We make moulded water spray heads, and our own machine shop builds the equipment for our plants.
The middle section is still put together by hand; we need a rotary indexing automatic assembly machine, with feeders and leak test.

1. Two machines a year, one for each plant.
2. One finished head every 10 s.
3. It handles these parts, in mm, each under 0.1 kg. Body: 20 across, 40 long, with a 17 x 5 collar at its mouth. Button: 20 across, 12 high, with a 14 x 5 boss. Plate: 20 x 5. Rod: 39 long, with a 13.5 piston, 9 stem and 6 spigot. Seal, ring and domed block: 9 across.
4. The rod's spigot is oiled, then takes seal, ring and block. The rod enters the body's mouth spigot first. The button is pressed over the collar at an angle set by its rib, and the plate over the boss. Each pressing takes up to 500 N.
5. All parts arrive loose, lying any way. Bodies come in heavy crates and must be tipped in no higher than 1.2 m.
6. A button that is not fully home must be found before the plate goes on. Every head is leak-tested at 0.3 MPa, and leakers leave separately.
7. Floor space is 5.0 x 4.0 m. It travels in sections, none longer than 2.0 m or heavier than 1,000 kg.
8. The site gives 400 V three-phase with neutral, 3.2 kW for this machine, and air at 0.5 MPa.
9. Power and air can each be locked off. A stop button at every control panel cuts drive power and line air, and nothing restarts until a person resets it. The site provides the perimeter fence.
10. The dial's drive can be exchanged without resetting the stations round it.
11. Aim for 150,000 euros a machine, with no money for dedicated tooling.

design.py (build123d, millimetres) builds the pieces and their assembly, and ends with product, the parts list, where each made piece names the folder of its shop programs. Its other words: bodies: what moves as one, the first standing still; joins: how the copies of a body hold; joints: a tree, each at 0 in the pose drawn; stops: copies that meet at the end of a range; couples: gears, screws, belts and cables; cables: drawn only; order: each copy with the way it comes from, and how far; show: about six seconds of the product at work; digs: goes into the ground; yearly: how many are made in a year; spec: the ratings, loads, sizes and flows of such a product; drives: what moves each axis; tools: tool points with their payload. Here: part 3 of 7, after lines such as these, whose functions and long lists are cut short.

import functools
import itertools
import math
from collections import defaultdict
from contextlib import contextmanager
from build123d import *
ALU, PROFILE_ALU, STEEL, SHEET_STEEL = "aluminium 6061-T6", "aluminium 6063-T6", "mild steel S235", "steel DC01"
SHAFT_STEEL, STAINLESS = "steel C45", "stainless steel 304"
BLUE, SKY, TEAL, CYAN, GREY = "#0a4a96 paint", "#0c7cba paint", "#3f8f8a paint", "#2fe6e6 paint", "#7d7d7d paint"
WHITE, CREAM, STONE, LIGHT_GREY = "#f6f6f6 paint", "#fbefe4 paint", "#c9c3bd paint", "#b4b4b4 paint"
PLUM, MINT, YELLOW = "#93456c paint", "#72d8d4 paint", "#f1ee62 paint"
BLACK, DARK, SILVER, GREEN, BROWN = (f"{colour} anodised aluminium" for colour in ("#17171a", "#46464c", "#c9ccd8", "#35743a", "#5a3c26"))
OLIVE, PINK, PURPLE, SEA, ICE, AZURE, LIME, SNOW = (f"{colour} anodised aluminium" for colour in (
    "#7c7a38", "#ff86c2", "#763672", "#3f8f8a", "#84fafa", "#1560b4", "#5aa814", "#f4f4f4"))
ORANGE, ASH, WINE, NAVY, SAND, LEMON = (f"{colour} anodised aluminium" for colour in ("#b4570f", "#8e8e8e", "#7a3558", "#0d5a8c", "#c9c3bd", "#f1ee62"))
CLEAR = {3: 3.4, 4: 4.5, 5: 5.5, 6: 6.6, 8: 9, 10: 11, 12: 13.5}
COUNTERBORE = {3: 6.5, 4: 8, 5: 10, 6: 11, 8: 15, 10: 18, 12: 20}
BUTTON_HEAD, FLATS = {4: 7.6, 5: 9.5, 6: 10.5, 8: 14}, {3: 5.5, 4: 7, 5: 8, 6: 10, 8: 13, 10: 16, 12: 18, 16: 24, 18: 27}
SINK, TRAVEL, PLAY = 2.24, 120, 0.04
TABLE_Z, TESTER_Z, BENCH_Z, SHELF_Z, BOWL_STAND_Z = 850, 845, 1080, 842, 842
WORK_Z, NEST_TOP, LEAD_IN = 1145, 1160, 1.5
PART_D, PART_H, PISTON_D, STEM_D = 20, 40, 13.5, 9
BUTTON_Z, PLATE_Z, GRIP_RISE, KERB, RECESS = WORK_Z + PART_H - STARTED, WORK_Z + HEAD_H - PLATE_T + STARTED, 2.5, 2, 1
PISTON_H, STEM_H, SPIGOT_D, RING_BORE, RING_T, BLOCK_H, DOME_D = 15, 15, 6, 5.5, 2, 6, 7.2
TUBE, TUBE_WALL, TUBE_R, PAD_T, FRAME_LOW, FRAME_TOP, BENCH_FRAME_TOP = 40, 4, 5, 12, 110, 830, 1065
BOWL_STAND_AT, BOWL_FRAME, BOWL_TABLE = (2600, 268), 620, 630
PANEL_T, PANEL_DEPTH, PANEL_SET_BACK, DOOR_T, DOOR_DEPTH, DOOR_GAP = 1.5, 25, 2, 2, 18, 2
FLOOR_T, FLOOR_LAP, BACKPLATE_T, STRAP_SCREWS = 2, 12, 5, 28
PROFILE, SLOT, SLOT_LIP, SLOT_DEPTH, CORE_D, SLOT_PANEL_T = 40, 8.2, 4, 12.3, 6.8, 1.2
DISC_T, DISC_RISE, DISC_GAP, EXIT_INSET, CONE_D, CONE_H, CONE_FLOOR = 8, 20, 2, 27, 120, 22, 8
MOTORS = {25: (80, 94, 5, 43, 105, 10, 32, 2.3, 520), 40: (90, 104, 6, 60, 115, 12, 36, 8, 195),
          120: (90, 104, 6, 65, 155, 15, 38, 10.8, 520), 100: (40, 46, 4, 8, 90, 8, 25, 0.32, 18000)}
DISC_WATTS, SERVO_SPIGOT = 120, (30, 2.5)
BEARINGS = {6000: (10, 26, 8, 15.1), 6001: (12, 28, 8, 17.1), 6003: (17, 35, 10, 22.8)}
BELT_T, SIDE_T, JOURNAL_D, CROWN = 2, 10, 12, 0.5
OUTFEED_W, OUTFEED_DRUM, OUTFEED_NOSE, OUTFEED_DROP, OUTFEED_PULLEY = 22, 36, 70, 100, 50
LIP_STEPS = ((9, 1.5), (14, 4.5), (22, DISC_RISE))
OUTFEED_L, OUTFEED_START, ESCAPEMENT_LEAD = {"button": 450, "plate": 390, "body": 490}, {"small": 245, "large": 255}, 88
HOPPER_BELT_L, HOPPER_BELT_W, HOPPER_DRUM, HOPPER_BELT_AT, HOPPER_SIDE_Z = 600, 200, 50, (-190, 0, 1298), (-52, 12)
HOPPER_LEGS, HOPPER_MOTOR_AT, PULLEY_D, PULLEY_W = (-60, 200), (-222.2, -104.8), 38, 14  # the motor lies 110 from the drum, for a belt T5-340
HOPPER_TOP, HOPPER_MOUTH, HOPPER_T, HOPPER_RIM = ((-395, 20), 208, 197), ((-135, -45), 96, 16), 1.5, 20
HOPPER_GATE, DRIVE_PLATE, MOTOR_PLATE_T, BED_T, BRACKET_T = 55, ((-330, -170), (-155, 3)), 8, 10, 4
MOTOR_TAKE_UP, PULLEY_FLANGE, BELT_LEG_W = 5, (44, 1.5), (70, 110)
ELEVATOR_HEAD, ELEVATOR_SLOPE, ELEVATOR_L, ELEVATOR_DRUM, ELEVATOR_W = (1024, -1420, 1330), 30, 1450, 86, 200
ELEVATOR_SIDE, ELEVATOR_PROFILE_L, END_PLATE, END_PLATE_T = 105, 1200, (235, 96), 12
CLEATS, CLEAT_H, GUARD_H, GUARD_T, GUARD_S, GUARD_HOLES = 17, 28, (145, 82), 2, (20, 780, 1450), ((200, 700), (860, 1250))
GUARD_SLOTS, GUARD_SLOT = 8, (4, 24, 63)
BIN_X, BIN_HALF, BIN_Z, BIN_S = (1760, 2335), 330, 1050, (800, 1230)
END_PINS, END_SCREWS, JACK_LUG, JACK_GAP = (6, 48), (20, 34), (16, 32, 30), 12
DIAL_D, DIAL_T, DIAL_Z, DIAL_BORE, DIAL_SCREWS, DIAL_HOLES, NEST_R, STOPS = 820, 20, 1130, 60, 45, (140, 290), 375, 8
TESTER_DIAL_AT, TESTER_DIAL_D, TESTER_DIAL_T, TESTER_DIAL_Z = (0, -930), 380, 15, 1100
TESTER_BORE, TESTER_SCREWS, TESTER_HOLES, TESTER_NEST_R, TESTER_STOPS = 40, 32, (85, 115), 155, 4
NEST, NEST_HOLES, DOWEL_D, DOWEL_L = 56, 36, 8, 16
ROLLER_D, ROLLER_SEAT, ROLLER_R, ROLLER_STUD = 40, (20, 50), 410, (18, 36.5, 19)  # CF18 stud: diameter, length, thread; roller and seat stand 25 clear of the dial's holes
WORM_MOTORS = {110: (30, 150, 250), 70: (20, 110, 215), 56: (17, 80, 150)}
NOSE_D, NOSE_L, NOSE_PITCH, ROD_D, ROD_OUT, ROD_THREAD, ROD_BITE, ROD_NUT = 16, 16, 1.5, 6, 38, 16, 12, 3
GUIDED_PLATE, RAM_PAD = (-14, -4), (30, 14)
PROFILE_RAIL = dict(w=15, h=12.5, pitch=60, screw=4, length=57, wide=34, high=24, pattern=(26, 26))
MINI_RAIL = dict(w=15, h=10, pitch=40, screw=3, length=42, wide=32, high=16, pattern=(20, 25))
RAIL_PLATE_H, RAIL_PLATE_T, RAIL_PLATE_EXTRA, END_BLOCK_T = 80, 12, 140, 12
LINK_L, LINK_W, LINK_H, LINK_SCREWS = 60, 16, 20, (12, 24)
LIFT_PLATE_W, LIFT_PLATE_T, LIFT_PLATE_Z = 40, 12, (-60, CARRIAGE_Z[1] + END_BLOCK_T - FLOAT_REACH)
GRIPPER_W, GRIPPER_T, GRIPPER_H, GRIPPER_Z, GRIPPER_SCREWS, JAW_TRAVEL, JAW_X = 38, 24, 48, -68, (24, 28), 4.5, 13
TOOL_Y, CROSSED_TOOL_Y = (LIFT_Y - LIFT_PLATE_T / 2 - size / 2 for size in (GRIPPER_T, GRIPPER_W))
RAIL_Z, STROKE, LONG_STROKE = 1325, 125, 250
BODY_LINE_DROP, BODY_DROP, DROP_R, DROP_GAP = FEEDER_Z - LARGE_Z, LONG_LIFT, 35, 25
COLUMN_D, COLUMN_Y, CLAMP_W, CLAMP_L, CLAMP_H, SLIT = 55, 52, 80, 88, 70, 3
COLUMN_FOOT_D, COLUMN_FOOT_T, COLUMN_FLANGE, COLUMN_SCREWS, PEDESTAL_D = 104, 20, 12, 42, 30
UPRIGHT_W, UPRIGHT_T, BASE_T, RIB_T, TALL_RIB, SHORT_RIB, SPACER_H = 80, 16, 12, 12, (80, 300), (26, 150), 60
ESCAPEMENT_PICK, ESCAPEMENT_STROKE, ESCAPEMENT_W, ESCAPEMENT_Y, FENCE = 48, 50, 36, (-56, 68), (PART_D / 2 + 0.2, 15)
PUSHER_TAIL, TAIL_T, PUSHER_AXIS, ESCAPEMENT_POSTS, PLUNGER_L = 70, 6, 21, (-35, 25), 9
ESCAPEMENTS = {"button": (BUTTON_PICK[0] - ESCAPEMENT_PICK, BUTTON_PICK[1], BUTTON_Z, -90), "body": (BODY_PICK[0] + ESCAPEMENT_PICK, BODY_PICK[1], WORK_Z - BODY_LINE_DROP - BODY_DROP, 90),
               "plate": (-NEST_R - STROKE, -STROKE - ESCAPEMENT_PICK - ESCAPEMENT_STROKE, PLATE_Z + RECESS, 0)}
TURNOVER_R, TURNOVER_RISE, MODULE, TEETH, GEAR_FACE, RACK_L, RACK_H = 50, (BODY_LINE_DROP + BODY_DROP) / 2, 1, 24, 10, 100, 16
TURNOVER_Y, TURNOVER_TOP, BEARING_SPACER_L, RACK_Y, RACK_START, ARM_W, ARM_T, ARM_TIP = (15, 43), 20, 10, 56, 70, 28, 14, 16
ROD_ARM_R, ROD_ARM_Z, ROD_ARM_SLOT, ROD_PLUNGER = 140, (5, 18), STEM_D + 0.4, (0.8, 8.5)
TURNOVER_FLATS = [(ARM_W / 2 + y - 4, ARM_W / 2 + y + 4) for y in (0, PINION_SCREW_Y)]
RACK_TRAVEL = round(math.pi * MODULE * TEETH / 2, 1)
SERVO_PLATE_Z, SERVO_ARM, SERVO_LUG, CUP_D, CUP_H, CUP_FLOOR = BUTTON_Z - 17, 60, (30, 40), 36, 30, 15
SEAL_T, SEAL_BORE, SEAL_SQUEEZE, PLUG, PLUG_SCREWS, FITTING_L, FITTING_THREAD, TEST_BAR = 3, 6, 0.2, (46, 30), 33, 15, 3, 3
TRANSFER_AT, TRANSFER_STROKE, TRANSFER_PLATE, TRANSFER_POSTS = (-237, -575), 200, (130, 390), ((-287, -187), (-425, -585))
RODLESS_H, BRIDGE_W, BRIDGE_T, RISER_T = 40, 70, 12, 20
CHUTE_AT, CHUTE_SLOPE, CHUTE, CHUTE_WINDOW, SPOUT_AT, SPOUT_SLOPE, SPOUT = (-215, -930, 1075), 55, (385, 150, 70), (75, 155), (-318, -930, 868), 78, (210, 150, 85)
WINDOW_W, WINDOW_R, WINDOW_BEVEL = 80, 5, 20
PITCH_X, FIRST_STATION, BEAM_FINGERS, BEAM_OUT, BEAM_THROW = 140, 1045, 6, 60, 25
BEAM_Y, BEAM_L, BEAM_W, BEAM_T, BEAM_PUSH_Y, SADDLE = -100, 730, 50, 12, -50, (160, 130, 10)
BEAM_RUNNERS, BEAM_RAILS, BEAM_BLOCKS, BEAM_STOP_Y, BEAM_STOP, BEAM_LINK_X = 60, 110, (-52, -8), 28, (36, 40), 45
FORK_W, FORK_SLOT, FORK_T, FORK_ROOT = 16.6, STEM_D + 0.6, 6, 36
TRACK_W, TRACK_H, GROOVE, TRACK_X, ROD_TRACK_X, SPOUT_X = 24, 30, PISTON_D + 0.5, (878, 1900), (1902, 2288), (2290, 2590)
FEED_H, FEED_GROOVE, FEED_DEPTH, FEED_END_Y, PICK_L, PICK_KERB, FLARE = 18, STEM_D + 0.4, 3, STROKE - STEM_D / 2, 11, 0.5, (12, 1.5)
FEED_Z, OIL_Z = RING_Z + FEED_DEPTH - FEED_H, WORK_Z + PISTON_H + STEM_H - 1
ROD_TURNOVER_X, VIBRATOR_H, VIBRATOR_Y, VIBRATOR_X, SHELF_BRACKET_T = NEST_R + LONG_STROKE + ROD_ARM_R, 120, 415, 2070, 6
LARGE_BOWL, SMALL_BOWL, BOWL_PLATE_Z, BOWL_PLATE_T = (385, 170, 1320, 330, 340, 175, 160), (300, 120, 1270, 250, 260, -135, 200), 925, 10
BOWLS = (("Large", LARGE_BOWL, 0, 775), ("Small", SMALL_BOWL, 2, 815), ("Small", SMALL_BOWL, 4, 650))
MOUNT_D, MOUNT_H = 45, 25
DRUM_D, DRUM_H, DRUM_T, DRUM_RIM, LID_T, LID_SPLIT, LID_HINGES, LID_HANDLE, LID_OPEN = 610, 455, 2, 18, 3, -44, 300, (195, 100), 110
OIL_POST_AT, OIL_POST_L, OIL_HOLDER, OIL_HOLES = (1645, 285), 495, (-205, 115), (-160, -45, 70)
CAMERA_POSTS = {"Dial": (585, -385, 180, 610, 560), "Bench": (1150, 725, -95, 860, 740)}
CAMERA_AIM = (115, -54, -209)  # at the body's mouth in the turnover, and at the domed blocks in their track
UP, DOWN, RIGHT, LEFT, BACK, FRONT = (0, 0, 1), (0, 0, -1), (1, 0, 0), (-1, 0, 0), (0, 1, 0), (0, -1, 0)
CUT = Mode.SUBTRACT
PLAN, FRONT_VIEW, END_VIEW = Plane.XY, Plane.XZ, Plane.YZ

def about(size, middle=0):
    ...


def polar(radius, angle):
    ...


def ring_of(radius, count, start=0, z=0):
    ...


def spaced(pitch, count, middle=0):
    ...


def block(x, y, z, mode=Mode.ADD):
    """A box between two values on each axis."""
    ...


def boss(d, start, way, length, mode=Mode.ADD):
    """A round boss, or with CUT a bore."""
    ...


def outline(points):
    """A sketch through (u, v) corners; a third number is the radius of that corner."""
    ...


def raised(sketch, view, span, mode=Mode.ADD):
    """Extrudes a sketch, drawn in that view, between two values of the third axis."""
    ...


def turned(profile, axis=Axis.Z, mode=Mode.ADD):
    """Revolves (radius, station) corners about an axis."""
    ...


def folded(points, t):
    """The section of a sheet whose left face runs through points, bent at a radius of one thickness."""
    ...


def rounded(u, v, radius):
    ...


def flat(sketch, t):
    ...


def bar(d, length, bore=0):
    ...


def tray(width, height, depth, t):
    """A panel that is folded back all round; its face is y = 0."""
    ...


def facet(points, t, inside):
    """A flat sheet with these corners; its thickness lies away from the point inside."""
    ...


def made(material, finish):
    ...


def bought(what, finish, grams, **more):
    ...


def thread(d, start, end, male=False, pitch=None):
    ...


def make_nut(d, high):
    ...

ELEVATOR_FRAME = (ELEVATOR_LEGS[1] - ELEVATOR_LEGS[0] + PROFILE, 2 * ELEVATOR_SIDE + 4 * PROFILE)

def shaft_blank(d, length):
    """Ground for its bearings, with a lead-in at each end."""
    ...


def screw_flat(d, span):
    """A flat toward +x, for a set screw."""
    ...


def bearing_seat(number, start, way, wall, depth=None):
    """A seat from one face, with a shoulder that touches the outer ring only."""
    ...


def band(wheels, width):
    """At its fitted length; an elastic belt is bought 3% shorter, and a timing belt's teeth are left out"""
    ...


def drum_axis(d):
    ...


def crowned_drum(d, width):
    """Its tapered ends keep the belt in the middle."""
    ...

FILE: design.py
@made(ALU, AZURE)
def make_drive_plate():
    with BuildPart() as plate:
        raised(outline(rounded(*DRIVE_PLATE, 5)), FRONT_VIEW, (0, MOTOR_PLATE_T))
        boss(JOURNAL_D + 8, (-HOPPER_BELT_L / 2, 0, drum_axis(HOPPER_DRUM)), BACK, MOTOR_PLATE_T, CUT)
        with BuildSketch(FRONT_VIEW):  # the motor slides in these slots to tension its belt
            with Locations(HOPPER_MOTOR_AT):
                Circle((MOTORS[40][5] + MOTOR_TAKE_UP + 3) / 2)
                with Locations(*ring_of(MOTORS[40][1] / 2, 4, 45)):
                    SlotCenterToCenter(MOTOR_TAKE_UP, CLEAR[6], rotation=-45)
        extrude(amount=-MOTOR_PLATE_T, mode=CUT)
    return plate.part


@made(SHEET_STEEL, "#1c78c8 paint")
def make_drive_cover():
    with BuildPart() as cover:
        tray(*(b - a + 2 * PANEL_T for a, b in DRIVE_PLATE), 42, PANEL_T)
    return cover.part


@bought("timing pulley T5, 24 teeth, bore 12, with two flanges", SILVER, 55)
def make_timing_pulley():
    with BuildPart() as pulley:
        turned([(0, 0), (PULLEY_D / 2, 0), (PULLEY_D / 2, PULLEY_W), (13, PULLEY_W), (13, PULLEY_W + 10), (0, PULLEY_W + 10)])
        for z, way in ((0, UP), (PULLEY_W, DOWN)):
            boss(PULLEY_FLANGE[0], (0, 0, z), way, PULLEY_FLANGE[1])
        boss(JOURNAL_D, (0, 0, 0), UP, PULLEY_W + 10, CUT)
    return pulley.part


@bought("timing belt T5-340, 10 wide", "black rubber", 14, material="rubber CR")
def make_timing_belt():
    with BuildPart() as belt:
        band([(-HOPPER_BELT_L / 2, drum_axis(HOPPER_DRUM), PULLEY_D / 2), (*HOPPER_MOTOR_AT, PULLEY_D / 2)], 10)
    return belt.part


def hopper_corner(end, side, share):
    """A point on a corner of the funnel, from its mouth (0) to its top (1)."""
    low, high = (Vector(x[end], side * half, z) for x, half, z in (HOPPER_MOUTH, HOPPER_TOP))
    return low + (high - low) * share


def hopper_wall(first, second, lowest=0):
    return facet([hopper_corner(*first, lowest), hopper_corner(*second, lowest), hopper_corner(*second, 1), hopper_corner(*first, 1)], HOPPER_T, (-100, 0, 150))


@made(STAINLESS, MINT)
def make_hopper_side():
    return hopper_wall((0, 1), (1, 1))


@made(STAINLESS, MINT)
def make_hopper_back():
    return hopper_wall((0, 1), (0, -1))


@made(STAINLESS, MINT)
def make_hopper_front():
    return hopper_wall((1, 1), (1, -1), (HOPPER_GATE - HOPPER_MOUTH[2]) / (HOPPER_TOP[2] - HOPPER_MOUTH[2]))


@made(STAINLESS, TEAL)
def make_hopper_rim():
    (back, front), half, z = HOPPER_TOP
    with BuildPart() as rim:
        raised(outline(rounded((back - HOPPER_RIM, front + HOPPER_RIM), about(2 * (half + HOPPER_RIM)), 4)), PLAN, (z, z + 3))
        block((back + 1, front - 1), about(2 * half - 2), (z, z + 3), CUT)
    return rim.part


HOPPER_SIDE_Y = HOPPER_BELT_W / 2 + 1 + SIDE_T


@made(STAINLESS, TEAL)
def make_hopper_foot():
    """Its top edge meets the funnel's outside."""
    rise = (HOPPER_TOP[2] - HOPPER_MOUTH[2]) / (HOPPER_TOP[1] - HOPPER_MOUTH[1])
    top = HOPPER_MOUTH[2] + (HOPPER_SIDE_Y - HOPPER_MOUTH[1]) * rise - HOPPER_T * math.hypot(1, rise)
    with BuildPart() as foot:
        block(about(HOPPER_MOUTH[0][1] - HOPPER_MOUTH[0][0]), (0, 3), (-12, top))
    return foot.part


# ---------------------------------------------------------------- elevator

ELEVATOR_AXES = Pos(*ELEVATOR_HEAD) * Rot(0, ELEVATOR_SLOPE, 0)
ELEVATOR_OUTSIDE = ELEVATOR_SIDE + PROFILE


def end_plate():
    """Its inner face is y = 0, and the drum's axis is y."""
    length, high = END_PLATE
    with BuildPart() as plate:
        raised(outline(rounded((-55, length - 55), about(high), 6)), FRONT_VIEW, (0, END_PLATE_T))
        bearing_seat(6003, (0, 0, 0), BACK, END_PLATE_T)
    return plate.part


@made(ALU, AZURE)
def make_head_plate():
    return end_plate()


@made(ALU, OLIVE)
def make_tail_plate():
    return end_plate()


@made(ALU, OLIVE)
def make_jack_lug():
    """Stands on a tail plate's inner face, y = 0."""
    with BuildPart() as lug:
        block((-JACK_LUG[0], 0), (-JACK_LUG[1], 0), about(JACK_LUG[2]))
    return lug.part


@made(ALU, SILVER)
def make_elevator_drum():
    return crowned_drum(ELEVATOR_DRUM, ELEVATOR_W)


@made(ALU, SILVER)
def make_drum_sleeve():
    return bar(22, ELEVATOR_OUTSIDE - ELEVATOR_W / 2, 18)

@bought("endless cleated PVC belt 196 x 2", "#4c9a08 rubber", 2600, material="PVC")
def make_cleated_belt():
    skin = ELEVATOR_DRUM / 2 + BELT_T
    with BuildPart() as belt:
        band([(s, 0, ELEVATOR_DRUM / 2) for s in (0, ELEVATOR_L)], ELEVATOR_W - 4)
        with Locations(*[(s, 0, side * (skin + CLEAT_H / 2)) for s in spaced(ELEVATOR_L / CLEATS, CLEATS, ELEVATOR_L / 2) for side in (-1, 1)]):
            Box(4, ELEVATOR_W - 4, CLEAT_H)
    return belt.part


@made(STAINLESS, "stainless steel")
def make_elevator_bed():
    top = ELEVATOR_DRUM / 2
    with BuildPart() as bed:
        raised(folded([(-ELEVATOR_SIDE, 5), (-ELEVATOR_SIDE, top), (ELEVATOR_SIDE, top), (ELEVATOR_SIDE, 5)], GUARD_T), END_VIEW, about(ELEVATOR_PROFILE_L))
    return bed.part


def guard(length, top):
    """Its sight slots, at the cleats' pitch, are too narrow for a finger."""
    wide, long, middle = GUARD_SLOT
    with BuildPart() as sheet:
        raised(folded([(PROFILE - 2, PROFILE), (0, PROFILE), (0, top)], GUARD_T), END_VIEW, about(length))
        with BuildSketch(FRONT_VIEW):
            with Locations(*[(x, middle) for x in spaced(ELEVATOR_L / CLEATS, GUARD_SLOTS)]):
                SlotOverall(long, wide, rotation=90)
        extrude(amount=-GUARD_T, mode=CUT)
    return sheet.part


@made(STAINLESS, "#8c4488 paint")
def make_upper_guard():
    return guard(GUARD_S[1] - GUARD_S[0] - 1, GUARD_H[0])


@made(STAINLESS, LIGHT_GREY)
def make_lower_guard():
    return guard(GUARD_S[2] - GUARD_S[1] - 1, GUARD_H[1])


def bin_corners(side):
    """Two on the lower guard, two on the rim, and the knee of the back wall."""
    front, back = ((ELEVATOR_AXES * Pos(s, side * (ELEVATOR_SIDE + GUARD_T), GUARD_H[1])).position - Vector(ELEVATOR_HEAD) for s in BIN_S)
    lip, heel = (Vector(x - ELEVATOR_HEAD[0], side * BIN_HALF, BIN_Z - ELEVATOR_HEAD[2]) for x in BIN_X)
    return dict(front=front, back=back, toe=back + (heel - back) * 0.007 + (heel - lip) * 0.0008, lip=lip, heel=heel, knee=heel + (back - heel) * 0.3 + (heel - lip) * 0.08)


def bin_wall(*spots):
    return facet([bin_corners(side)[name] for name, side in spots], HOPPER_T, (1050, 0, -200))


@made(STAINLESS, WHITE)
def make_bin_apron():
    return bin_wall(*[(name, 1) for name in ("front", "back", "lip")])


@made(STAINLESS, WHITE)
def make_bin_side():
    return bin_wall(*[(name, 1) for name in ("lip", "back", "knee", "heel")])


@made(STAINLESS, LIGHT_GREY)
def make_bin_back():
    return bin_wall(("toe", 1), ("toe", -1), ("knee", -1), ("knee", 1))


@made(STAINLESS, GREY)
def make_bin_collar():
    return bin_wall(("knee", 1), ("knee", -1), ("heel", -1), ("heel", 1))


@made(SHEET_STEEL, "#0a80f8 paint")
def make_elevator_shelf():
    return flat(outline(rounded(about(ELEVATOR_FRAME[0] - 2 * PROFILE - 2), (8 - ELEVATOR_FRAME[1] / 2, ELEVATOR_FRAME[1] / 2 - 28), 3)), FLOOR_T)


@made(SHEET_STEEL, "#4a54a0 paint")
def make_elevator_backplate():
    with BuildPart() as plate:
        raised(folded([(0, 340), (0, 0), (-32, 0)], BRACKET_T), END_VIEW, about(400))
    return plate.part


# ---------------------------------------------------------------- dials

# Cam indexers by shaft distance: height of the flange, bore and thickness of the dial, stops
INDEXERS = {110: (DIAL_Z - DIAL_T - TABLE_Z, DIAL_BORE, DIAL_T, STOPS), 70: (TESTER_DIAL_Z - TESTER_DIAL_T - TESTER_Z, TESTER_BORE, TESTER_DIAL_T, TESTER_STOPS)}


def indexer_housing(size):
    """The output stands on z; the camshaft lies along y, at x = -size."""
    k, high = size / 70, INDEXERS[size][0]
    x = (-size - 60 * k, 70 * k)
    with BuildPart() as housing:
        raised(outline(rounded(x, about(150 * k + 44), 8)), PLAN, (0, 14))
        raised(outline(rounded(x, about(150 * k), 6)), PLAN, (14, 140 * k))
        boss(120 * k, (0, 0, 140 * k), UP, high - 19 - 140 * k)
        block((-size - 36 * k, 58 * k), about(110 * k), (25 * k, 125 * k), CUT)
        boss(60 * k + 2 * PLAY, (0, 0, 14), UP, high, CUT)
        boss(WORM_MOTORS[size][0] + 2 * PLAY, (-size, -75 * k, 75 * k), BACK, 150 * k, CUT)
    return housing.part


def indexer_turret(size):
    """Flange, spigot, shaft and the hub with its cam followers."""
    k, (high, bore, t, _) = size / 70, INDEXERS[size]
    with BuildPart() as turret:
        turned([(0, 14), (30 * k, 14), (30 * k, 60 * k), (35 * k, 60 * k), (35 * k, 90 * k), (30 * k, 90 * k), (30 * k, high - 18), (55 * k, high - 18),
                (55 * k, high), (bore / 2 - 0.02, high), (bore / 2 - 0.02, high + t), (0, high + t)])
        for x, y, _ in ring_of(1, 8):
            boss(14 * k, (33 * k * x, 33 * k * y, 75 * k), (x, y, 0), 12 * k)
    return turret.part


def indexer_camshaft(size):
    """Along y."""
    k, shaft = size / 70, WORM_MOTORS[size][0]
    waist = size - 45.6 * k - 0.6
    with BuildPart() as camshaft:
        turned([(0, -170 * k - 12), (shaft / 2, -170 * k - 12), (shaft / 2, -55 * k), (32 * k, -55 * k), (32 * k, -34 * k), (waist, -12 * k), (waist, 12 * k),
                (32 * k, 34 * k), (32 * k, 55 * k), (shaft / 2, 55 * k), (shaft / 2, 75 * k + 26), (0, 75 * k + 26)], Axis.Y)
        block((-shaft / 2 - 3, 0), (-165 * k, -85 * k), about(shaft / 4))
    return camshaft.part


@bought("cam indexer gearbox 110DF, 8 stops, 270 degree index", "#74768a paint", 42000)
def make_indexer_110():
    return indexer_housing(110)


@bought("cam indexer gearbox 110DF, 8 stops, 270 degree index", "#ccd0f0 paint", 12000)
def make_turret_110():
    return indexer_turret(110)


@bought("cam indexer gearbox 110DF, 8 stops, 270 degree index", "steel", 6000)
def make_camshaft_110():
    return indexer_camshaft(110)


@bought("cam indexer gearbox 70DF, 4 stops, 270 degree index", "#74768a paint", 11200)
def make_indexer_70():
    return indexer_housing(70)


@bought("cam indexer gearbox 70DF, 4 stops, 270 degree index", "#ccd0f0 paint", 3200)
def make_turret_70():
    return indexer_turret(70)


@bought("cam indexer gearbox 70DF, 4 stops, 270 degree index", "steel", 1600)
def make_camshaft_70():
    return indexer_camshaft(70)


@made(STEEL, "nickel")
def make_dwell_flag():
    """Its lobe covers the sensor during the 90 degrees of dwell."""
    with BuildPart() as flag:
        with BuildSketch():
            Circle(42)
            Polygon((0, 0), polar(90, 45), polar(90, 135), align=None, mode=Mode.INTERSECT)
            Circle(22)
        extrude(amount=2)
    return flag.part


@bought("inductive proximity sensor 24 V, block type", "orange plastic", 30)
def make_dwell_sensor():
    with BuildPart() as sensor:
        block(about(18), (0, 34), (0, 24))
    return sensor.part


def dial_plate(d, t, bore, lightening, count):
    with BuildPart() as dial:
        with BuildSketch():
            Circle(d / 2)
            Circle(bore / 2, mode=CUT)
            with PolarLocations(lightening[1], count, 180 / count):
                Circle(lightening[0] / 2, mode=CUT)
            if count == STOPS:
                with Locations((90, 10)):
                    Circle(18, mode=CUT)
        extrude(amount=-t)
    return dial.part


@made(ALU, SNOW)
def make_dial():
    return dial_plate(DIAL_D, DIAL_T, DIAL_BORE, DIAL_HOLES, STOPS)


@made(ALU, SAND)
def make_tester_dial():
    return dial_plate(TESTER_DIAL_D, TESTER_DIAL_T, TESTER_BORE, TESTER_HOLES, TESTER_STOPS)


def nest_block(high, seal=0):
    radius, floor = PART_D / 2 + 0.1, high - NEST_TOP + WORK_Z - seal
    with BuildPart() as nest:
        raised(outline(rounded(about(NEST), about(NEST), 5)), PLAN, (0, high))
        turned([(0, floor), (radius, floor), (radius, high - LEAD_IN), (radius + LEAD_IN, high), (0, high)], mode=CUT)
    return nest.part


@made(ALU, "#3c7010 anodised aluminium")
def make_nest():
    return nest_block(NEST_TOP - DIAL_Z)


SHUTTLE_NEST_H = PLATE_Z + KERB - DIAL_Z


@made(ALU, OLIVE)
def make_shuttle_nest():
    """Open toward -x, where the plate is pushed in; it drops into a recess that keeps it on the way."""
    radius, floor = PART_D / 2 + 0.2, PLATE_Z - DIAL_Z
    mouth = [(0, radius + 0.3), (10 - NEST / 2, radius + 0.3), (-NEST / 2, radius + LEAD_IN)]
    with BuildPart() as nest:
        raised(outline(rounded(about(NEST), about(NEST), 5)), PLAN, (0, SHUTTLE_NEST_H))
        boss(2 * radius, (0, 0, floor), UP, KERB, CUT)
        boss(2 * mouth[0][1], (0, 0, floor + RECESS), UP, KERB, CUT)
        raised(outline(mouth + [(u, -v) for u, v in mouth[::-1]]), PLAN, (floor + RECESS, SHUTTLE_NEST_H), CUT)
    return nest.part


@made(ALU, DARK)
def make_tester_nest():
    return nest_block(NEST_TOP - TESTER_DIAL_Z, SEAL_T)


@bought("flat seal 20 x 6 x 3, NBR 50 Shore", "black rubber", 1, material="rubber NBR")
def make_test_seal():
    return bar(PART_D, SEAL_T, SEAL_BORE)


def cup_body(high):
    bore, pocket = MOTORS[100][5] / 2 + 0.015, PART_D / 2 + 0.1
    with BuildPart() as cup:
        turned([(bore, 0), (CUP_D / 2 - 0.5, 0), (CUP_D / 2, 0.5), (CUP_D / 2, high - 1), (CUP_D / 2 - 1, high), (pocket + 1, high), (pocket, high - 1), (pocket, CUP_FLOOR), (bore, CUP_FLOOR)])
    return cup.part


@made(ALU, LIME)
def make_staging_cup():
    return cup_body(CUP_H)


@made(ALU, LIME)
def make_button_cup():
    return cup_body(CUP_FLOOR + KERB)


ROLLER = "stud roller CF18, 40 across, M18 x 1.5"
ROLLER_Z = DIAL_Z - DIAL_T - ROLLER_D / 2 - TABLE_Z - PLAY


@made(STEEL, "#5c5a28 paint")
def make_roller_seat():
    with BuildPart() as seat:
        block(about(ROLLER_SEAT[0]), about(ROLLER_SEAT[1]), (0, ROLLER_Z + 18))
    return seat.part


@bought(ROLLER, "steel", 130, threads=[thread(ROLLER_STUD[0], (0, 0, ROLLER_STUD[2] - ROLLER_STUD[1]), (0, 0, -ROLLER_STUD[1]), True, 1.5)])
def make_roller_stud():
    d, length, _ = ROLLER_STUD
    with BuildPart() as stud:
        turned([(0, -length), (d / 2, -length), (d / 2, 0), (14, 0), (14, 2), (11, 2), (11, 22), (14, 22), (14, 24), (0, 24)])
    return stud.part


@bought("hexagon nut M18 x 1.5, ISO 8675", "zinc steel", 30, threads=[thread(ROLLER_STUD[0], (0, 0, 0), (0, 0, 9), pitch=1.5)])
def make_roller_nut():
    return make_nut(ROLLER_STUD[0], 9)


@bought(ROLLER, "steel", 120)
def make_roller_ring():
    return bar(ROLLER_D, 20 - 2 * PLAY, 22 + PLAY)


# ---------------------------------------------------------------- stations

ESCAPEMENT_POST = {"button": "Escapement post", "plate": "High escapement post", "body": "Low escapement post"}
PEDESTALS = {**{post: ESCAPEMENTS[line][2] - DISC_RISE - TABLE_Z for line, post in ESCAPEMENT_POST.items()},
             "Servo post": SERVO_PLATE_Z - BED_T - TABLE_Z, "Track post": NEST_TOP - TRACK_H - BENCH_Z}


@made(ALU, NAVY)
def make_escapement_post():
    return bar(PEDESTAL_D, PEDESTALS["Escapement post"])


@made(ALU, NAVY)
def make_low_escapement_post():
    return bar(PEDESTAL_D, PEDESTALS["Low escapement post"])


@made(ALU, NAVY)
def make_high_escapement_post():
    return bar(PEDESTAL_D, PEDESTALS["High escapement post"])


@made(ALU, NAVY)
def make_servo_post():
    return bar(PEDESTAL_D, PEDESTALS["Servo post"])


@made(ALU, NAVY)
def make_track_post():
    return bar(PEDESTAL_D, PEDESTALS["Track post"])


def cup_post(table_z, floor_z):
    """Its spigot takes the cup."""
    high, spigot = floor_z - CUP_FLOOR - table_z, MOTORS[100][5] / 2
    with BuildPart() as post:
        turned([(0, 0), (PEDESTAL_D / 2, 0), (PEDESTAL_D / 2, high), (spigot, high), (spigot, high + 12.5), (spigot - 0.5, high + 13), (0, high + 13)])
    return post.part


@made(ALU, NAVY)
def make_dial_cup_post():
    return cup_post(TABLE_Z, WORK_Z)


@made(ALU, NAVY)
def make_bench_cup_post():
    return cup_post(BENCH_Z, OIL_Z)


@made(SHAFT_STEEL, "blackened steel")
def make_ram_pad():
    d, high = RAM_PAD
    with BuildPart() as pad:
        turned([(CLEAR[6] / 2, 0), (d / 2, 0), (d / 2, 2 - high), (d / 2 - 2, -high), (COUNTERBORE[6] / 2, -high), (COUNTERBORE[6] / 2, -high / 2), (CLEAR[6] / 2, -high / 2)])
    return pad.part


@made(ALU, SILVER)
def make_sealing_plug():
    """Test air comes in at its back, and leaves through the seal under it."""
    with BuildPart() as plug:
        raised(outline(rounded(about(PLUG[0]), about(PLUG[1]), 4)), PLAN, (-RAM_PAD[1], 0))
    return plug.part


@bought("push-in fitting M5 for 4 mm tube, with its sealing ring", "nickel", 4, threads=[thread(5, (0, 0, 0), (0, 0, -FITTING_THREAD), True)])
def make_air_fitting():
    with BuildPart() as fitting:
        turned([(1.25, -FITTING_THREAD), (2.5, -FITTING_THREAD), (2.5, 0), (4.5, 0), (4.5, FITTING_L), (2, FITTING_L), (2, 3), (1.25, 3)])
    return fitting.part


def escapement_bed(fence_h, lip_steps):
    """The belt ends at its tongue on -x; the pusher runs along the fence toward +y. Parts stand on z = 0."""
    half, tongue, tip = ESCAPEMENT_W / 2, OUTFEED_W / 2 + 1, LIP_STEPS[-1][0] - ESCAPEMENT_LEAD
    (first, last), flank = ESCAPEMENT_Y, 4.5 - half
    with BuildPart() as body:
        raised(outline([(tip, -tongue), (flank, -tongue, 4.4), (flank, first), (half, first), (half, last), (flank, last), (flank, tongue, 4.4), (tip, tongue)]),
               PLAN, (-DISC_RISE, 0))
        for near, thick in lip_steps:
            block((near - ESCAPEMENT_LEAD, tip), about(2 * tongue), (-thick, 0))
        block((FENCE[0], half), ESCAPEMENT_Y, (0, fence_h))
    return body.part


@made(ALU, AZURE)
def make_escapement():
    return escapement_bed(KERB, LIP_STEPS[:-1])


@made(ALU, AZURE)
def make_body_escapement():
    return escapement_bed(FENCE[1], ())


DROP_X, DROP_MOUTH = PART_D / 2 + 0.5, PART_H + 2


@made(ALU, AZURE)
def make_drop_ramp():
    """The bodies pass over its shoulder mouth first, and stand on the escapement"""
    (near, thin), back = LIP_STEPS[0], LIP_STEPS[-1][0] - ESCAPEMENT_LEAD
    lip = near - ESCAPEMENT_LEAD
    with BuildPart() as ramp:
        raised(outline([(back, 0), (-DROP_X, 0), (-DROP_X, BODY_DROP, DROP_R), (lip, BODY_DROP), (lip, BODY_DROP - thin), (back, BODY_DROP - 9, 6.5)]), FRONT_VIEW, about(OUTFEED_W + 2))
    return ramp.part


@made(ALU, AZURE)
def make_drop_hood():
    wall, roof, back = DROP_GAP - DROP_X, BODY_DROP + DROP_GAP, 30
    with BuildPart() as hood:
        raised(outline([(DROP_X, DROP_MOUTH), (back, DROP_MOUTH), (back, roof + 12, 60), (-56, roof + 12), (-56, roof + 4), (-48, roof), (wall, roof, DROP_R + DROP_GAP),
                        (wall, BODY_DROP - DROP_R - 4, 20)]), FRONT_VIEW, about(OUTFEED_W + 2))
    return hood.part


@made(STAINLESS, "stainless steel")
def make_drop_cheek():
    nose, under = OUTFEED_NOSE - ESCAPEMENT_LEAD + 1, BODY_DROP - DISC_RISE
    with BuildPart() as cheek:
        raised(outline([(-44, DROP_MOUTH, 3), (30, DROP_MOUTH, 3), (30, BODY_DROP + 22, 30), (nose, BODY_DROP + 22, 3), (nose, under, 2), (-44, under, 3)]), FRONT_VIEW, about(GUARD_T))
    return cheek.part


@made(ALU, DARK)
def make_escapement_seat():
    """A pusher's low tail passes through its window."""
    with BuildPart() as seat:
        raised(outline(rounded(about(ESCAPEMENT_W), (-DISC_RISE, PUSHER_AXIS + 12), 3)), FRONT_VIEW, (-END_BLOCK_T, 0))
        raised(outline(rounded(about(PART_D + 4), (-2, TAIL_T + 2), 3.3)), FRONT_VIEW, (-END_BLOCK_T, 0), CUT)
    return seat.part


PUSHER_BACK, PUSHER_FACE = ESCAPEMENT_Y[0] - END_BLOCK_T + ROD_OUT - ROD_BITE, -OUTFEED_W / 2 - 1


@made(SHAFT_STEEL, "blackened steel")
def make_pusher():
    """Its tail runs on the floor, and holds the queue of buttons or plates back while it is out."""
    end, top = PUSHER_BACK - PUSHER_TAIL, PUSHER_AXIS + 7
    with BuildPart() as pusher:
        raised(outline([(end, 0.1), (PUSHER_FACE, 0.1), (PUSHER_FACE, top), (PUSHER_BACK, top), (PUSHER_BACK, TAIL_T, 3.3), (end, TAIL_T)]), END_VIEW, about(PART_D - 1))
    return pusher.part


@made(SHAFT_STEEL, "blackened steel")
def make_body_pusher():
    """Its back carries the next body in the drop while it is out."""
    end, top = PUSHER_BACK - PUSHER_TAIL / 2, PART_H - 0.5
    with BuildPart() as pusher:
        raised(outline([(PUSHER_BACK, 0.1), (PUSHER_FACE, 0.1), (PUSHER_FACE, top - 2), (PUSHER_FACE - 6, top), (end, top), (end, top - 5), (PUSHER_BACK, top - 5, 3.3)]),
               END_VIEW, about(PART_D - 1))
    return pusher.part


def turnover_housing(below):
    """The shaft lies along y, in two 6000 bearings."""
    near, far = TURNOVER_Y
    with BuildPart() as housing:
        raised(outline([(-25, -below), (25, -below), (25, TURNOVER_TOP, 6), (-25, TURNOVER_TOP, 6)]), FRONT_VIEW, TURNOVER_Y)
        bearing_seat(6000, (0, near, 0), BACK, far - near, 2 * BEARINGS[6000][2] + BEARING_SPACER_L)
    return housing.part


@made(STEEL, "blackened steel")
def make_bearing_sleeve():
    """A set screw locks it in the seat, and it holds the far bearing against its shoulder"""
    return bar(BEARINGS[6000][1] - PLAY, BEARING_SPACER_L, 21)


TURNOVER_Z = {"Body": WORK_Z + PART_H / 2 - TURNOVER_RISE, "Rod": WORK_Z + PART_H / 2}


@made(ALU, OLIVE)
def make_body_turnover():
    return turnover_housing(TURNOVER_Z["Body"] - TABLE_Z)


@made(ALU, DARK)
def make_rod_turnover():
    return turnover_housing(TURNOVER_Z["Rod"] - BENCH_Z)


@made(SHAFT_STEEL, "steel")
def make_turnover_shaft():
    """Two flats in one plane clock the arm to the pinion, and keep both in their places."""
    with BuildPart() as shaft:
        shaft_blank(BEARINGS[6000][0], RACK_Y + GEAR_FACE / 2 + ARM_W / 2)
        for span in TURNOVER_FLATS:
            screw_flat(BEARINGS[6000][0], span)
    return shaft.part


@made(ALU, LIME)
def make_body_arm():
    """Cranked: it lifts the body to the dial's height as it turns it over."""
    (low, high), tip, drop = about(ARM_T), -TURNOVER_R - ARM_TIP, -TURNOVER_RISE
    with BuildPart() as arm:
        raised(outline([(14, low), (14, high), (-12, high, 6), (-25, high + drop, 7), (tip, high + drop), (tip, low + drop), (-13, low + drop, 6), (0, low, 7)]), FRONT_VIEW, about(ARM_W))
    return arm.part


@made(ALU, ASH)
def make_rod_arm():
    """Its fork lies over the track's end, where the walking beam slides a rod into it."""
    tip, gap = -ROD_ARM_R - 12, ROD_ARM_SLOT / 2
    prong = [(14, ARM_W / 2), (tip, ARM_W / 2, 2), (tip, gap + LEAD_IN), (tip + 4, gap), (-ROD_ARM_R, gap)]
    with BuildPart() as arm:
        raised(outline(prong + [(u, -v, *rest) for u, v, *rest in prong[::-1]]), PLAN, ROD_ARM_Z)
        boss(ROD_ARM_SLOT, (-ROD_ARM_R, 0, 0), UP, ROD_ARM_Z[1], CUT)
        block(about(28), about(ARM_W), (-9, ROD_ARM_Z[0]))
    return arm.part


@bought("stainless ball plunger M4 x 9, 4 to 10 N, with a locking patch", "stainless steel", 1, threads=[thread(4, (0, 0, 0), (0, 0, -PLUNGER_L), True)])
def make_ball_plunger():
    with BuildPart() as plunger:
        turned([(0, -PLUNGER_L - 0.8), (1, -PLUNGER_L - 0.5), (1.2, -PLUNGER_L), (2, -PLUNGER_L), (2, 0), (0, 0)])
    return plunger.part


RACK_SET = "rack and pinion, module 1, 24 teeth, rack 100 long"


@bought(RACK_SET, "blackened steel", 35)
def make_pinion():
    """Along z: the hub, then the teeth; a gap points to -y."""
    pitch_r = MODULE * TEETH / 2
    base = pitch_r * math.cos(math.radians(20))
    involute = lambda r: math.degrees(math.tan(a := math.acos(min(base / r, 1))) - a)
    flank = [(r, 85 / TEETH + involute(pitch_r) - involute(r)) for r in (pitch_r - 1.25 * MODULE, base, pitch_r, pitch_r + MODULE / 2, pitch_r + MODULE)]
    tooth = [(r, -a) for r, a in flank] + flank[::-1]
    hub = RACK_Y - GEAR_FACE / 2 - TURNOVER_Y[1] - 0.5
    with BuildPart() as pinion:
        boss(20, (0, 0, 0), UP, hub)
        raised(outline([polar(r, a + 360 * (k + 0.5) / TEETH) for k in range(TEETH) for r, a in tooth]), PLAN, (hub, hub + GEAR_FACE))
        boss(BEARINGS[6000][0], (0, 0, 0), UP, hub + GEAR_FACE, CUT)
    return pinion.part


RACK_LOW = MODULE - MODULE * TEETH / 2 - RACK_H


@bought(RACK_SET, "blackened steel", 80)
def make_rack():
    line, pitch, lean = -MODULE * TEETH / 2, math.pi * MODULE, math.tan(math.radians(20))
    tooth = [(side * (pitch / 4 - 0.05 - h * lean), line + h) for side, h in ((1, -1.25 * MODULE), (1, MODULE), (-1, MODULE), (-1, -1.25 * MODULE))]
    end, root = RACK_START - RACK_L, line - 1.25 * MODULE
    with BuildPart() as rack:
        raised(outline([(end, root), (end, RACK_LOW + 4), (end + 4, RACK_LOW), (RACK_START, RACK_LOW), (RACK_START, root),
                        *[(k * pitch + u, v) for k in range(21, -9, -1) for u, v in tooth]]), FRONT_VIEW, about(GEAR_FACE))
    return rack.part


RACK_SEAT_X = RACK_START + ROD_OUT - ROD_BITE


@made(ALU, BLACK)
def make_rack_guide():
    """One ear seats the cylinder, the other stops the rack."""
    stop_x, bed, top = RACK_START - RACK_L - RACK_TRAVEL, RACK_LOW - PLAY, -4
    with BuildPart() as guide:
        raised(outline([(stop_x - 9, -45, 3), (RACK_SEAT_X, -45), (RACK_SEAT_X, top), (RACK_SEAT_X - END_BLOCK_T, top), (RACK_SEAT_X - END_BLOCK_T, bed - 6, 3.3),
                        (RACK_START + 2, bed - 6, 3.3), (RACK_START - 4, bed), (stop_x, bed, 3.3), (stop_x, top - 8), (stop_x - 9, top - 8)]),
               FRONT_VIEW, (TURNOVER_Y[1], 2 * RACK_Y - TURNOVER_Y[1]))
    return guide.part


@made(ALU, SNOW)
def make_servo_plate():
    """Its lug carries the photocell that finds the button's rib."""
    with BuildPart() as plate:
        raised(outline(rounded((-26, SERVO_ARM + 18), about(52), 6)), PLAN, (0, BED_T))
        block(SERVO_LUG, about(24), (BED_T, BUTTON_Z + KERB - SERVO_PLATE_Z + BED_T))
        boss(SERVO_SPIGOT[0], (0, 0, 0), UP, BED_T, CUT)
    return plate.part


@made(SHAFT_STEEL, "#0d5a8c paint")
def make_transfer_post():
    return bar(20, NEST_TOP - BASE_T - TABLE_Z)


@made(ALU, SNOW)
def make_transfer_plate():
    return flat(outline(rounded(about(TRANSFER_PLATE[0]), (-TRANSFER_PLATE[1] / 2 - 20, TRANSFER_PLATE[1] / 2 - 20), 5)), BASE_T)


RISER_X = TOOL_Y - LIFT_PLATE_T + PROFILE_RAIL["high"] - TRANSFER_AT[0]


@made(ALU, ICE)
def make_bridge():
    return flat(outline(rounded((-40, RISER_X), about(BRIDGE_W), 4)), BRIDGE_T)


@made(ALU, WINE)
def make_riser():
    with BuildPart() as riser:
        block((-RISER_T, 0), about(BRIDGE_W - 10), (0, RAIL_Z + 30 - NEST_TOP - RODLESS_H - BRIDGE_T))
    return riser.part


@made(ALU, LEMON)
def make_twin_bar():
    with BuildPart() as cross_bar:
        block(about(TRANSFER_STROKE + GRIPPER_W + 2), (-LIFT_PLATE_T, 0), about(40))
    return cross_bar.part


def trough(size):
    """Along x, with the underside of its floor on z = 0."""
    length, wide, high = size
    raised(folded([(wide / 2, high), (wide / 2, 0), (-wide / 2, 0), (-wide / 2, high)], GUARD_T), END_VIEW, (0, length))


@made(STAINLESS, "#a4a6c0 paint")
def make_chute():
    with BuildPart() as chute:
        trough(CHUTE)
        raised(outline(rounded(CHUTE_WINDOW, about(WINDOW_W), WINDOW_R)), PLAN, (0, GUARD_T), CUT)
        edge, run = CHUTE_WINDOW[1], GUARD_T / math.tan(math.radians(WINDOW_BEVEL))  # good parts slide off the shut gate over this bevel
        raised(outline([(edge, 0), (edge + run, GUARD_T), (edge, GUARD_T)]), FRONT_VIEW, about(WINDOW_W - 2 * WINDOW_R), CUT)
    return chute.part


@made(STAINLESS, "#74768a paint")
def make_reject_spout():
    with BuildPart() as spout:
        trough(SPOUT)
    return spout.part


@made(STAINLESS, "#a4a6c0 paint")
def make_sorting_gate():
    """Its tab lies on x = 0, and its blade shuts the chute's window."""
    with BuildPart() as gate:
        raised(folded([(CHUTE_WINDOW[0] - CHUTE_WINDOW[1] - 20, -0.5), (0, -0.5), (0, -26)], GUARD_T), FRONT_VIEW, about(96))
    return gate.part


@made(STAINLESS, "#74768a paint")
def make_chute_bracket():
    """From the edge of the tester's table; it lies against the face y = 0."""
    bend = 2 * BRACKET_T
    with BuildPart() as bracket:
        raised(folded([(0, bend + 2), (0, 0), (-45, 0)], BRACKET_T), END_VIEW, (8, 48))
        raised(outline([(48, bend + 1), (48, 55), (-57, 250, 8), (-137, 175, 8), (-92, -25, 8), (-12, -25, 6), (-7, bend + 1)]), FRONT_VIEW, (-BRACKET_T, 0))
    return bracket.part


@made(SHAFT_STEEL, "#b8a490 paint")
def make_dial_camera_post():
    return bar(25, CAMERA_POSTS["Dial"][3])


@made(SHAFT_STEEL, "#b8a490 paint")
def make_bench_camera_post():
    return bar(25, CAMERA_POSTS["Bench"][3])


@made(SHAFT_STEEL, "#50b4f0 paint")
def make_camera_rod():
    return bar(16, 200)


@bought("vision camera with swivel lens head and ring light, 24 V", "#3a3430 plastic", 260)
def make_camera():
    swivel = (28, 0, -26)
    with BuildPart() as camera:
        block((-16, 46), about(34), (-16, 34))
        with Locations(swivel):
            Sphere(13)
        turned([(0, 0), (10, 0), (10, 14), (24, 14), (24, 22), (0, 22)], Axis(swivel, CAMERA_AIM))
        boss(16 + PLAY, (-16, 0, 0), RIGHT, 28, CUT)
    return camera.part


@bought("reflective photocell 24 V on a bracket", "black plastic", 15)
def make_photocell():
    with BuildPart() as cell:
        block(about(20), (0, 11), (-16, 12))
    return cell.part


# ---------------------------------------------------------------- linear bench

def track(length, high=TRACK_H, groove=GROOVE, deep=NEST_TOP - WORK_Z, pick=0):
    """Parts come in through the flare at its far end; over the length pick, its walls are cut down to kerbs."""
    flare = [(length - FLARE[0], groove / 2), (length, groove / 2 + FLARE[1])]
    with BuildPart() as rail:
        block((0, length), about(TRACK_W), (0, high))
        block((0, length), about(groove), (high - deep, high), CUT)
        raised(outline([(u, -v) for u, v in flare] + flare[::-1]), PLAN, (high - deep, high), CUT)
        if pick:
            block((0, pick), about(TRACK_W), (high - deep + PICK_KERB, high), CUT)
    return rail.part


def feed_track(k):
    return track(BOWLS[k][3] - BOWLS[k][1][-1] - FEED_END_Y - 2, FEED_H, FEED_GROOVE, FEED_DEPTH, PICK_L)


@made(PROFILE_ALU, "#6cd0cc anodised aluminium")
def make_main_track():
    return track(TRACK_X[1] - TRACK_X[0])


@made(PROFILE_ALU, "#c08a5c anodised aluminium")
def make_rod_track():
    return track(ROD_TRACK_X[1] - ROD_TRACK_X[0])


@made(PROFILE_ALU, "#0c7cba anodised aluminium")
def make_rod_spout():
    return track(SPOUT_X[1] - SPOUT_X[0])


@made(PROFILE_ALU, "#f4f0e8 anodised aluminium")
def make_ring_track():
    return feed_track(1)


@made(PROFILE_ALU, "#f4f0e8 anodised aluminium")
def make_seal_track():
    return feed_track(2)


@bought("linear vibrator 230 V 30 W, electromagnet and two leaf springs", "#8c8c8c paint", 2900)
def make_linear_vibrator():
    with BuildPart() as vibrator:
        block(about(130), about(56), (0, 16))
        block(about(84), about(30), (16, VIBRATOR_H - 26))
        for x in about(112):
            raised(outline([(x - 6, 16), (x - 3, 16), (x + 6, VIBRATOR_H - 20), (x + 3, VIBRATOR_H - 20)]), FRONT_VIEW, about(30))
        block(about(130), about(TRACK_W), (VIBRATOR_H - 20, VIBRATOR_H))
    return vibrator.part


VIBRATOR_Z = NEST_TOP - TRACK_H - VIBRATOR_H


@made(ALU, SILVER)
def make_vibrator_post():
    return bar(COLUMN_D, FEED_Z - VIBRATOR_H - SHELF_Z)

@made(STEEL, WHITE)
def make_vibrator_bracket():
    """Hangs over the bench's end at x = 0."""
    top, low = SHELF_BRACKET_T, VIBRATOR_Z - BENCH_Z
    with BuildPart() as bracket:
        raised(folded([(-50, top), (14, top), (14, low), (200, low)], SHELF_BRACKET_T), FRONT_VIEW, about(76))
    return bracket.part


@made(STEEL, WHITE)
def make_bracket_cheek():
    """One is welded to each edge of the vibrator's bracket, and makes a stiff box of it"""
    low = VIBRATOR_Z - BENCH_Z - SHELF_BRACKET_T
    with BuildPart() as cheek:
        raised(outline([(-50, 0), (6, 0), (6, low), (200, low), (200, low + 14), (30, 32, 10), (-50, 32, 10)]), FRONT_VIEW, about(SHELF_BRACKET_T))
    return cheek.part


def bowl_body(d, low, top, outlet, outlet_z, turns, clockwise):
    """A coned floor, and a ramp that winds up the wall to the outlet at that angle."""
    rim, floor = d / 2, low + 5
    turned([(0, low), (rim, low), (rim, top), (rim - 3, top), (rim - 3, floor), (rim - 39, floor), (12, low + 22), (12, top), (0, top)])
    rise = outlet_z - floor + 1
    path = Edge.make_helix(rise / turns, rise, rim - 14, (0, 0, floor - 1), lefthand=clockwise)
    section = FRONT_VIEW * outline([(rim - 27, floor - 3), (rim - 1, floor - 3), (rim - 1, floor - 1), (rim - 27, floor - 1)]).face()
    add(Solid.sweep(section, path, is_frenet=True).rotate(Axis.Z, outlet + 360 * turns * (1 if clockwise else -1)))


def bowl(size):
    """The wall above the outlet keeps the noise in."""
    d, band_h, top, _, _, spout, length = size
    lip = FEED_Z + FEED_H - BOWL_PLATE_Z
    with BuildPart() as shell:
        bowl_body(d, top - band_h - BOWL_PLATE_Z, top - BOWL_PLATE_Z, 180 * (spout < 0), lip - FEED_DEPTH + 0.5, 0.75, spout > 0)
        block(about(TRACK_W, spout), (-length, 2), (lip - FEED_H + 2, lip))
        mouth = [(FEED_GROOVE / 2, -length), (FEED_GROOVE / 2, -20), (TRACK_W / 2 - 1, 3)]
        raised(outline([(spout + u, v) for u, v in mouth] + [(spout - u, v) for u, v in mouth[::-1]]), PLAN, (lip - FEED_DEPTH, lip + BLOCK_H), CUT)
    return shell.part


def bowl_drive(d, high):
    with BuildPart() as drum:
        turned([(0, MOUNT_H), (d / 2, MOUNT_H), (d / 2, high - 4), (d / 2 - 30, high - 4), (d / 2 - 30, high), (0, high)])
    return drum.part


@bought("rubber-metal mount 45 x 25, M8 stud and M8 thread", "black rubber", 85, threads=[thread(8, (0, 0, MOUNT_H + 14), (0, 0, MOUNT_H), True)])
def make_bowl_mount():
    with BuildPart() as mount:
        turned([(0, 0), (MOUNT_D / 2, 0), (MOUNT_D / 2, MOUNT_H), (4, MOUNT_H), (4, MOUNT_H + 14), (0, MOUNT_H + 14)])
    return mount.part


@bought("vibratory bowl feeder, large, 230 V 200 W", "#0a5684 paint", 36000)
def make_large_bowl_drive():
    return bowl_drive(LARGE_BOWL[3], LARGE_BOWL[2] - LARGE_BOWL[1] - BOWL_PLATE_Z)


@bought("vibratory bowl feeder, large, 230 V 200 W", "#0a5684 paint", 6000)
def make_large_bowl():
    return bowl(LARGE_BOWL)


@made("aluminium 5052-H32", "#0682c4 anodised aluminium")
def make_large_bowl_lid():
    return bar(LARGE_BOWL[0], FLOOR_T)


@made(ALU, LEMON)
def make_large_bowl_plate():
    return flat(outline(rounded(about(LARGE_BOWL[4]), about(LARGE_BOWL[4]), 8)), BOWL_PLATE_T)


@bought("vibratory bowl feeder, small, 230 V 200 W", "#0a5684 paint", 19000)
def make_small_bowl_drive():
    return bowl_drive(SMALL_BOWL[3], SMALL_BOWL[2] - SMALL_BOWL[1] - BOWL_PLATE_Z)


@bought("vibratory bowl feeder, small, 230 V 200 W", "#0a5684 paint", 3166)
def make_small_bowl():
    return bowl(SMALL_BOWL)


@made("aluminium 5052-H32", "#0682c4 anodised aluminium")
def make_small_bowl_lid():
    return bar(SMALL_BOWL[0], FLOOR_T)


@made(ALU, LEMON)
def make_small_bowl_plate():
    return flat(outline(rounded(about(SMALL_BOWL[4]), about(SMALL_BOWL[4]), 8)), BOWL_PLATE_T)


STUD_L = BOWL_PLATE_Z - BOWL_PLATE_T - SHELF_Z


@bought("hexagon spacer stud M8 to M6, 73 long", "zinc steel", 70, threads=[thread(8, (0, 0, 0), (0, 0, -10), True)])
def make_spacer_stud():
    with BuildPart() as stud:
        with BuildSketch():
            RegularPolygon(FLATS[8] / 2, 6, major_radius=False)
        extrude(amount=STUD_L)
        boss(8, (0, 0, 0), DOWN, 10)
    return stud.part


ROD_BOWL, ROD_BOWL_Z = "vibratory bowl feeder 550, 230 V 500 W", (198, 378)
ROD_SPOUT_Y, ROD_SPOUT_Z = -BOWL_STAND_AT[1], NEST_TOP - TRACK_H - BOWL_STAND_Z


@bought(ROD_BOWL, "#0a5684 paint", 62000)
def make_rod_bowl_drive():
    return bowl_drive(400, ROD_BOWL_Z[0])


@bought(ROD_BOWL, "stainless steel", 14000)
def make_rod_bowl():
    with BuildPart() as shell:
        bowl_body(550, *ROD_BOWL_Z, 267, WORK_Z - BOWL_STAND_Z + 0.5, 1.75, True)
        block((-80, 0), (ROD_SPOUT_Y - TRACK_W / 2, ROD_SPOUT_Y + 30), (ROD_SPOUT_Z - 20, ROD_SPOUT_Z))
        block((-200, SPOUT_X[1] - BOWL_STAND_AT[0]), about(TRACK_W + 2, ROD_SPOUT_Y), (ROD_SPOUT_Z, ROD_BOWL_Z[1]), CUT)
    return shell.part


@made(STAINLESS, "#0a4a96 paint")
def make_sound_cover():
    with BuildPart() as cover:
        with BuildSketch():
            Circle(DRUM_D / 2)
            Circle(DRUM_D / 2 - DRUM_T, mode=CUT)
        extrude(amount=DRUM_H)
        raised(outline([(0, 0), polar(DRUM_D, 234), polar(DRUM_D, 252)]), PLAN, (ROD_SPOUT_Z - 8, ROD_SPOUT_Z + TRACK_H + 30), CUT)
    return cover.part


@made(STAINLESS, "#14141c paint")
def make_cover_rim():
    return bar(DRUM_D, LID_T, DRUM_D - 2 * DRUM_RIM - 8)


@made("aluminium 5052-H32", SNOW)
def make_half_lid():
    """Its straight edge runs along x."""
    with BuildPart() as lid:
        with BuildSketch():
            Circle(DRUM_D / 2 - 6)
            with Locations((0, DOOR_GAP)):
                Rectangle(DRUM_D, DRUM_D, align=(Align.CENTER, Align.MIN), mode=Mode.INTERSECT)
        extrude(amount=LID_T)
    return lid.part


@bought("bridge handle 100, polyamide, M5", "black plastic", 30)
def make_bridge_handle():
    half = LID_HANDLE[1] / 2
    with BuildPart() as handle:
        raised(outline([(-half - 10, 0), (-half + 10, 0), (-half + 12, 28, 6), (half - 12, 28, 6), (half - 10, 0), (half + 10, 0), (half + 4, 42, 12), (-half - 4, 42, 12)]),
               FRONT_VIEW, about(18))
    return handle.part


@made(ALU, PINK)
def make_walking_beam():
    return flat(outline(rounded(about(BEAM_L), about(BEAM_W), 3)), BEAM_T)


def forks(spots):
    """Their prongs pass between the stems of rods that queue."""
    reach, gap = -BEAM_Y - BEAM_THROW + 8, FORK_SLOT / 2
    with BuildPart() as finger:
        with BuildSketch():
            add(outline(rounded((spots[0] - FORK_W / 2, spots[-1] + FORK_W / 2), about(FORK_ROOT), 2)))
            with Locations(*[(x, reach) for x in spots]):
                Rectangle(FORK_W, reach, align=(Align.CENTER, Align.MAX))
                SlotOverall(27, FORK_SLOT, rotation=90, mode=CUT)
                Polygon((-gap, -3), (gap, -3), (gap + 1, 0), (-gap - 1, 0), align=None, mode=CUT)
        extrude(amount=FORK_T)
    return finger.part


@made(STAINLESS, YELLOW)
def make_beam_finger():
    return forks([0])


@made(STAINLESS, YELLOW)
def make_twin_finger():
    """Its second fork carries each rod on from the last station into the turnover."""
    return forks([-PITCH_X, 0])


@made(ALU, DARK)
def make_saddle():
    return flat(outline(rounded(about(SADDLE[0]), (40 - SADDLE[1], 40), 2)), SADDLE[2])


BEAM_RISER_H = NEST_TOP + 2 - BEAM_T - BENCH_Z - PROFILE_RAIL["high"] - SADDLE[2] - MINI_RAIL["high"]
BEAM_SEAT_Y = 40 - SADDLE[1] - END_BLOCK_T


@made(ALU, BLACK)
def make_beam_riser():
    with BuildPart() as riser:
        block(about(SADDLE[0] - 10), (BEAM_SEAT_Y + ROD_OUT - ROD_BITE, BEAM_W / 2), (0, BEAM_RISER_H))
    return riser.part


@made(ALU, DARK)
def make_beam_seat():
    with BuildPart() as seat:
        raised(outline(rounded(about(40), (0, SADDLE[2] + MINI_RAIL["high"] + BEAM_RISER_H / 2 + 14), 3)), FRONT_VIEW, (0, END_BLOCK_T))
    return seat.part


@made(ALU, AZURE)
def make_beam_link():
    with BuildPart() as link:
        block((-LINK_L, 0), about(LINK_W), (-LINK_H, 0))
    return link.part


@made(ALU, BLACK)
def make_table_seat():
    with BuildPart() as seat:
        block((-END_BLOCK_T, 0), about(46), (0, 28))
    return seat.part


@made(ALU, BLACK)
def make_beam_stop():
    with BuildPart() as seat:
        block(about(END_BLOCK_T), about(BEAM_STOP[0]), (0, BEAM_STOP[1]))
    return seat.part


@made(SHAFT_STEEL, "#0d5a8c paint")
def make_oil_post():
    return bar(20, OIL_POST_L)


@made(ALU, PINK)
def make_pot_holder():
    with BuildPart() as holder:
        raised(outline([(OIL_HOLDER[0], 10, 30), (-25, 10, 6), (-15, -14, 6), (15, -14, 6), (25, 10, 6), (OIL_HOLDER[1], 10, 30), (OIL_HOLDER[1], 90, 30), (OIL_HOLDER[0], 90, 30)]), PLAN, (0, BED_T))
        for x in OIL_HOLES:
            boss(61, (x, 50, 0), UP, BED_T, CUT)
    return holder.part


@bought("oil syringe 300 cc with cap", "#58a8a0 plastic", 380)
def make_oil_syringe():
    with BuildPart() as syringe:
        turned([(0, -165), (4, -165), (4, -150), (30, -140), (30, 0), (36, 0), (36, 6), (31, 6), (31, 40), (5, 40), (5, 50), (0, 50)])
    return syringe.part


@bought("peristaltic oil pump 24 V 5 W", "#7c7a38 plastic", 220)
def make_oil_pump():
    with BuildPart() as pump:
        block(about(44), about(40), (-90, 0))
        boss(32, (0, -20, -60), FRONT, 50)
    return pump.part


# ---------------------------------------------------------------- fitting

places, place_of, bodies, steps = defaultdict(list), {}, defaultdict(list, frame=[]), [[]]
BUTTON, FLUSH, BELOW_RAILS = "Button screw", "Countersunk screw", (0, 0, -2 * TUBE)
HEADS = {"Screw": "ISO4762", BUTTON: "ISO7380", FLUSH: "ISO10642"}
joins, joints, drives, stops, couples, tools, cables, flows = [], [], [], [], [], [], [], []
devices, ports, anchors = defaultdict(list), {}, []


def numbers(vector):
    return [round(v, 4) + 0 for v in vector]


def opposite(way):
    return tuple(-Vector(way))


def placed(name, piece):
    return [at * piece for at in places[name]]
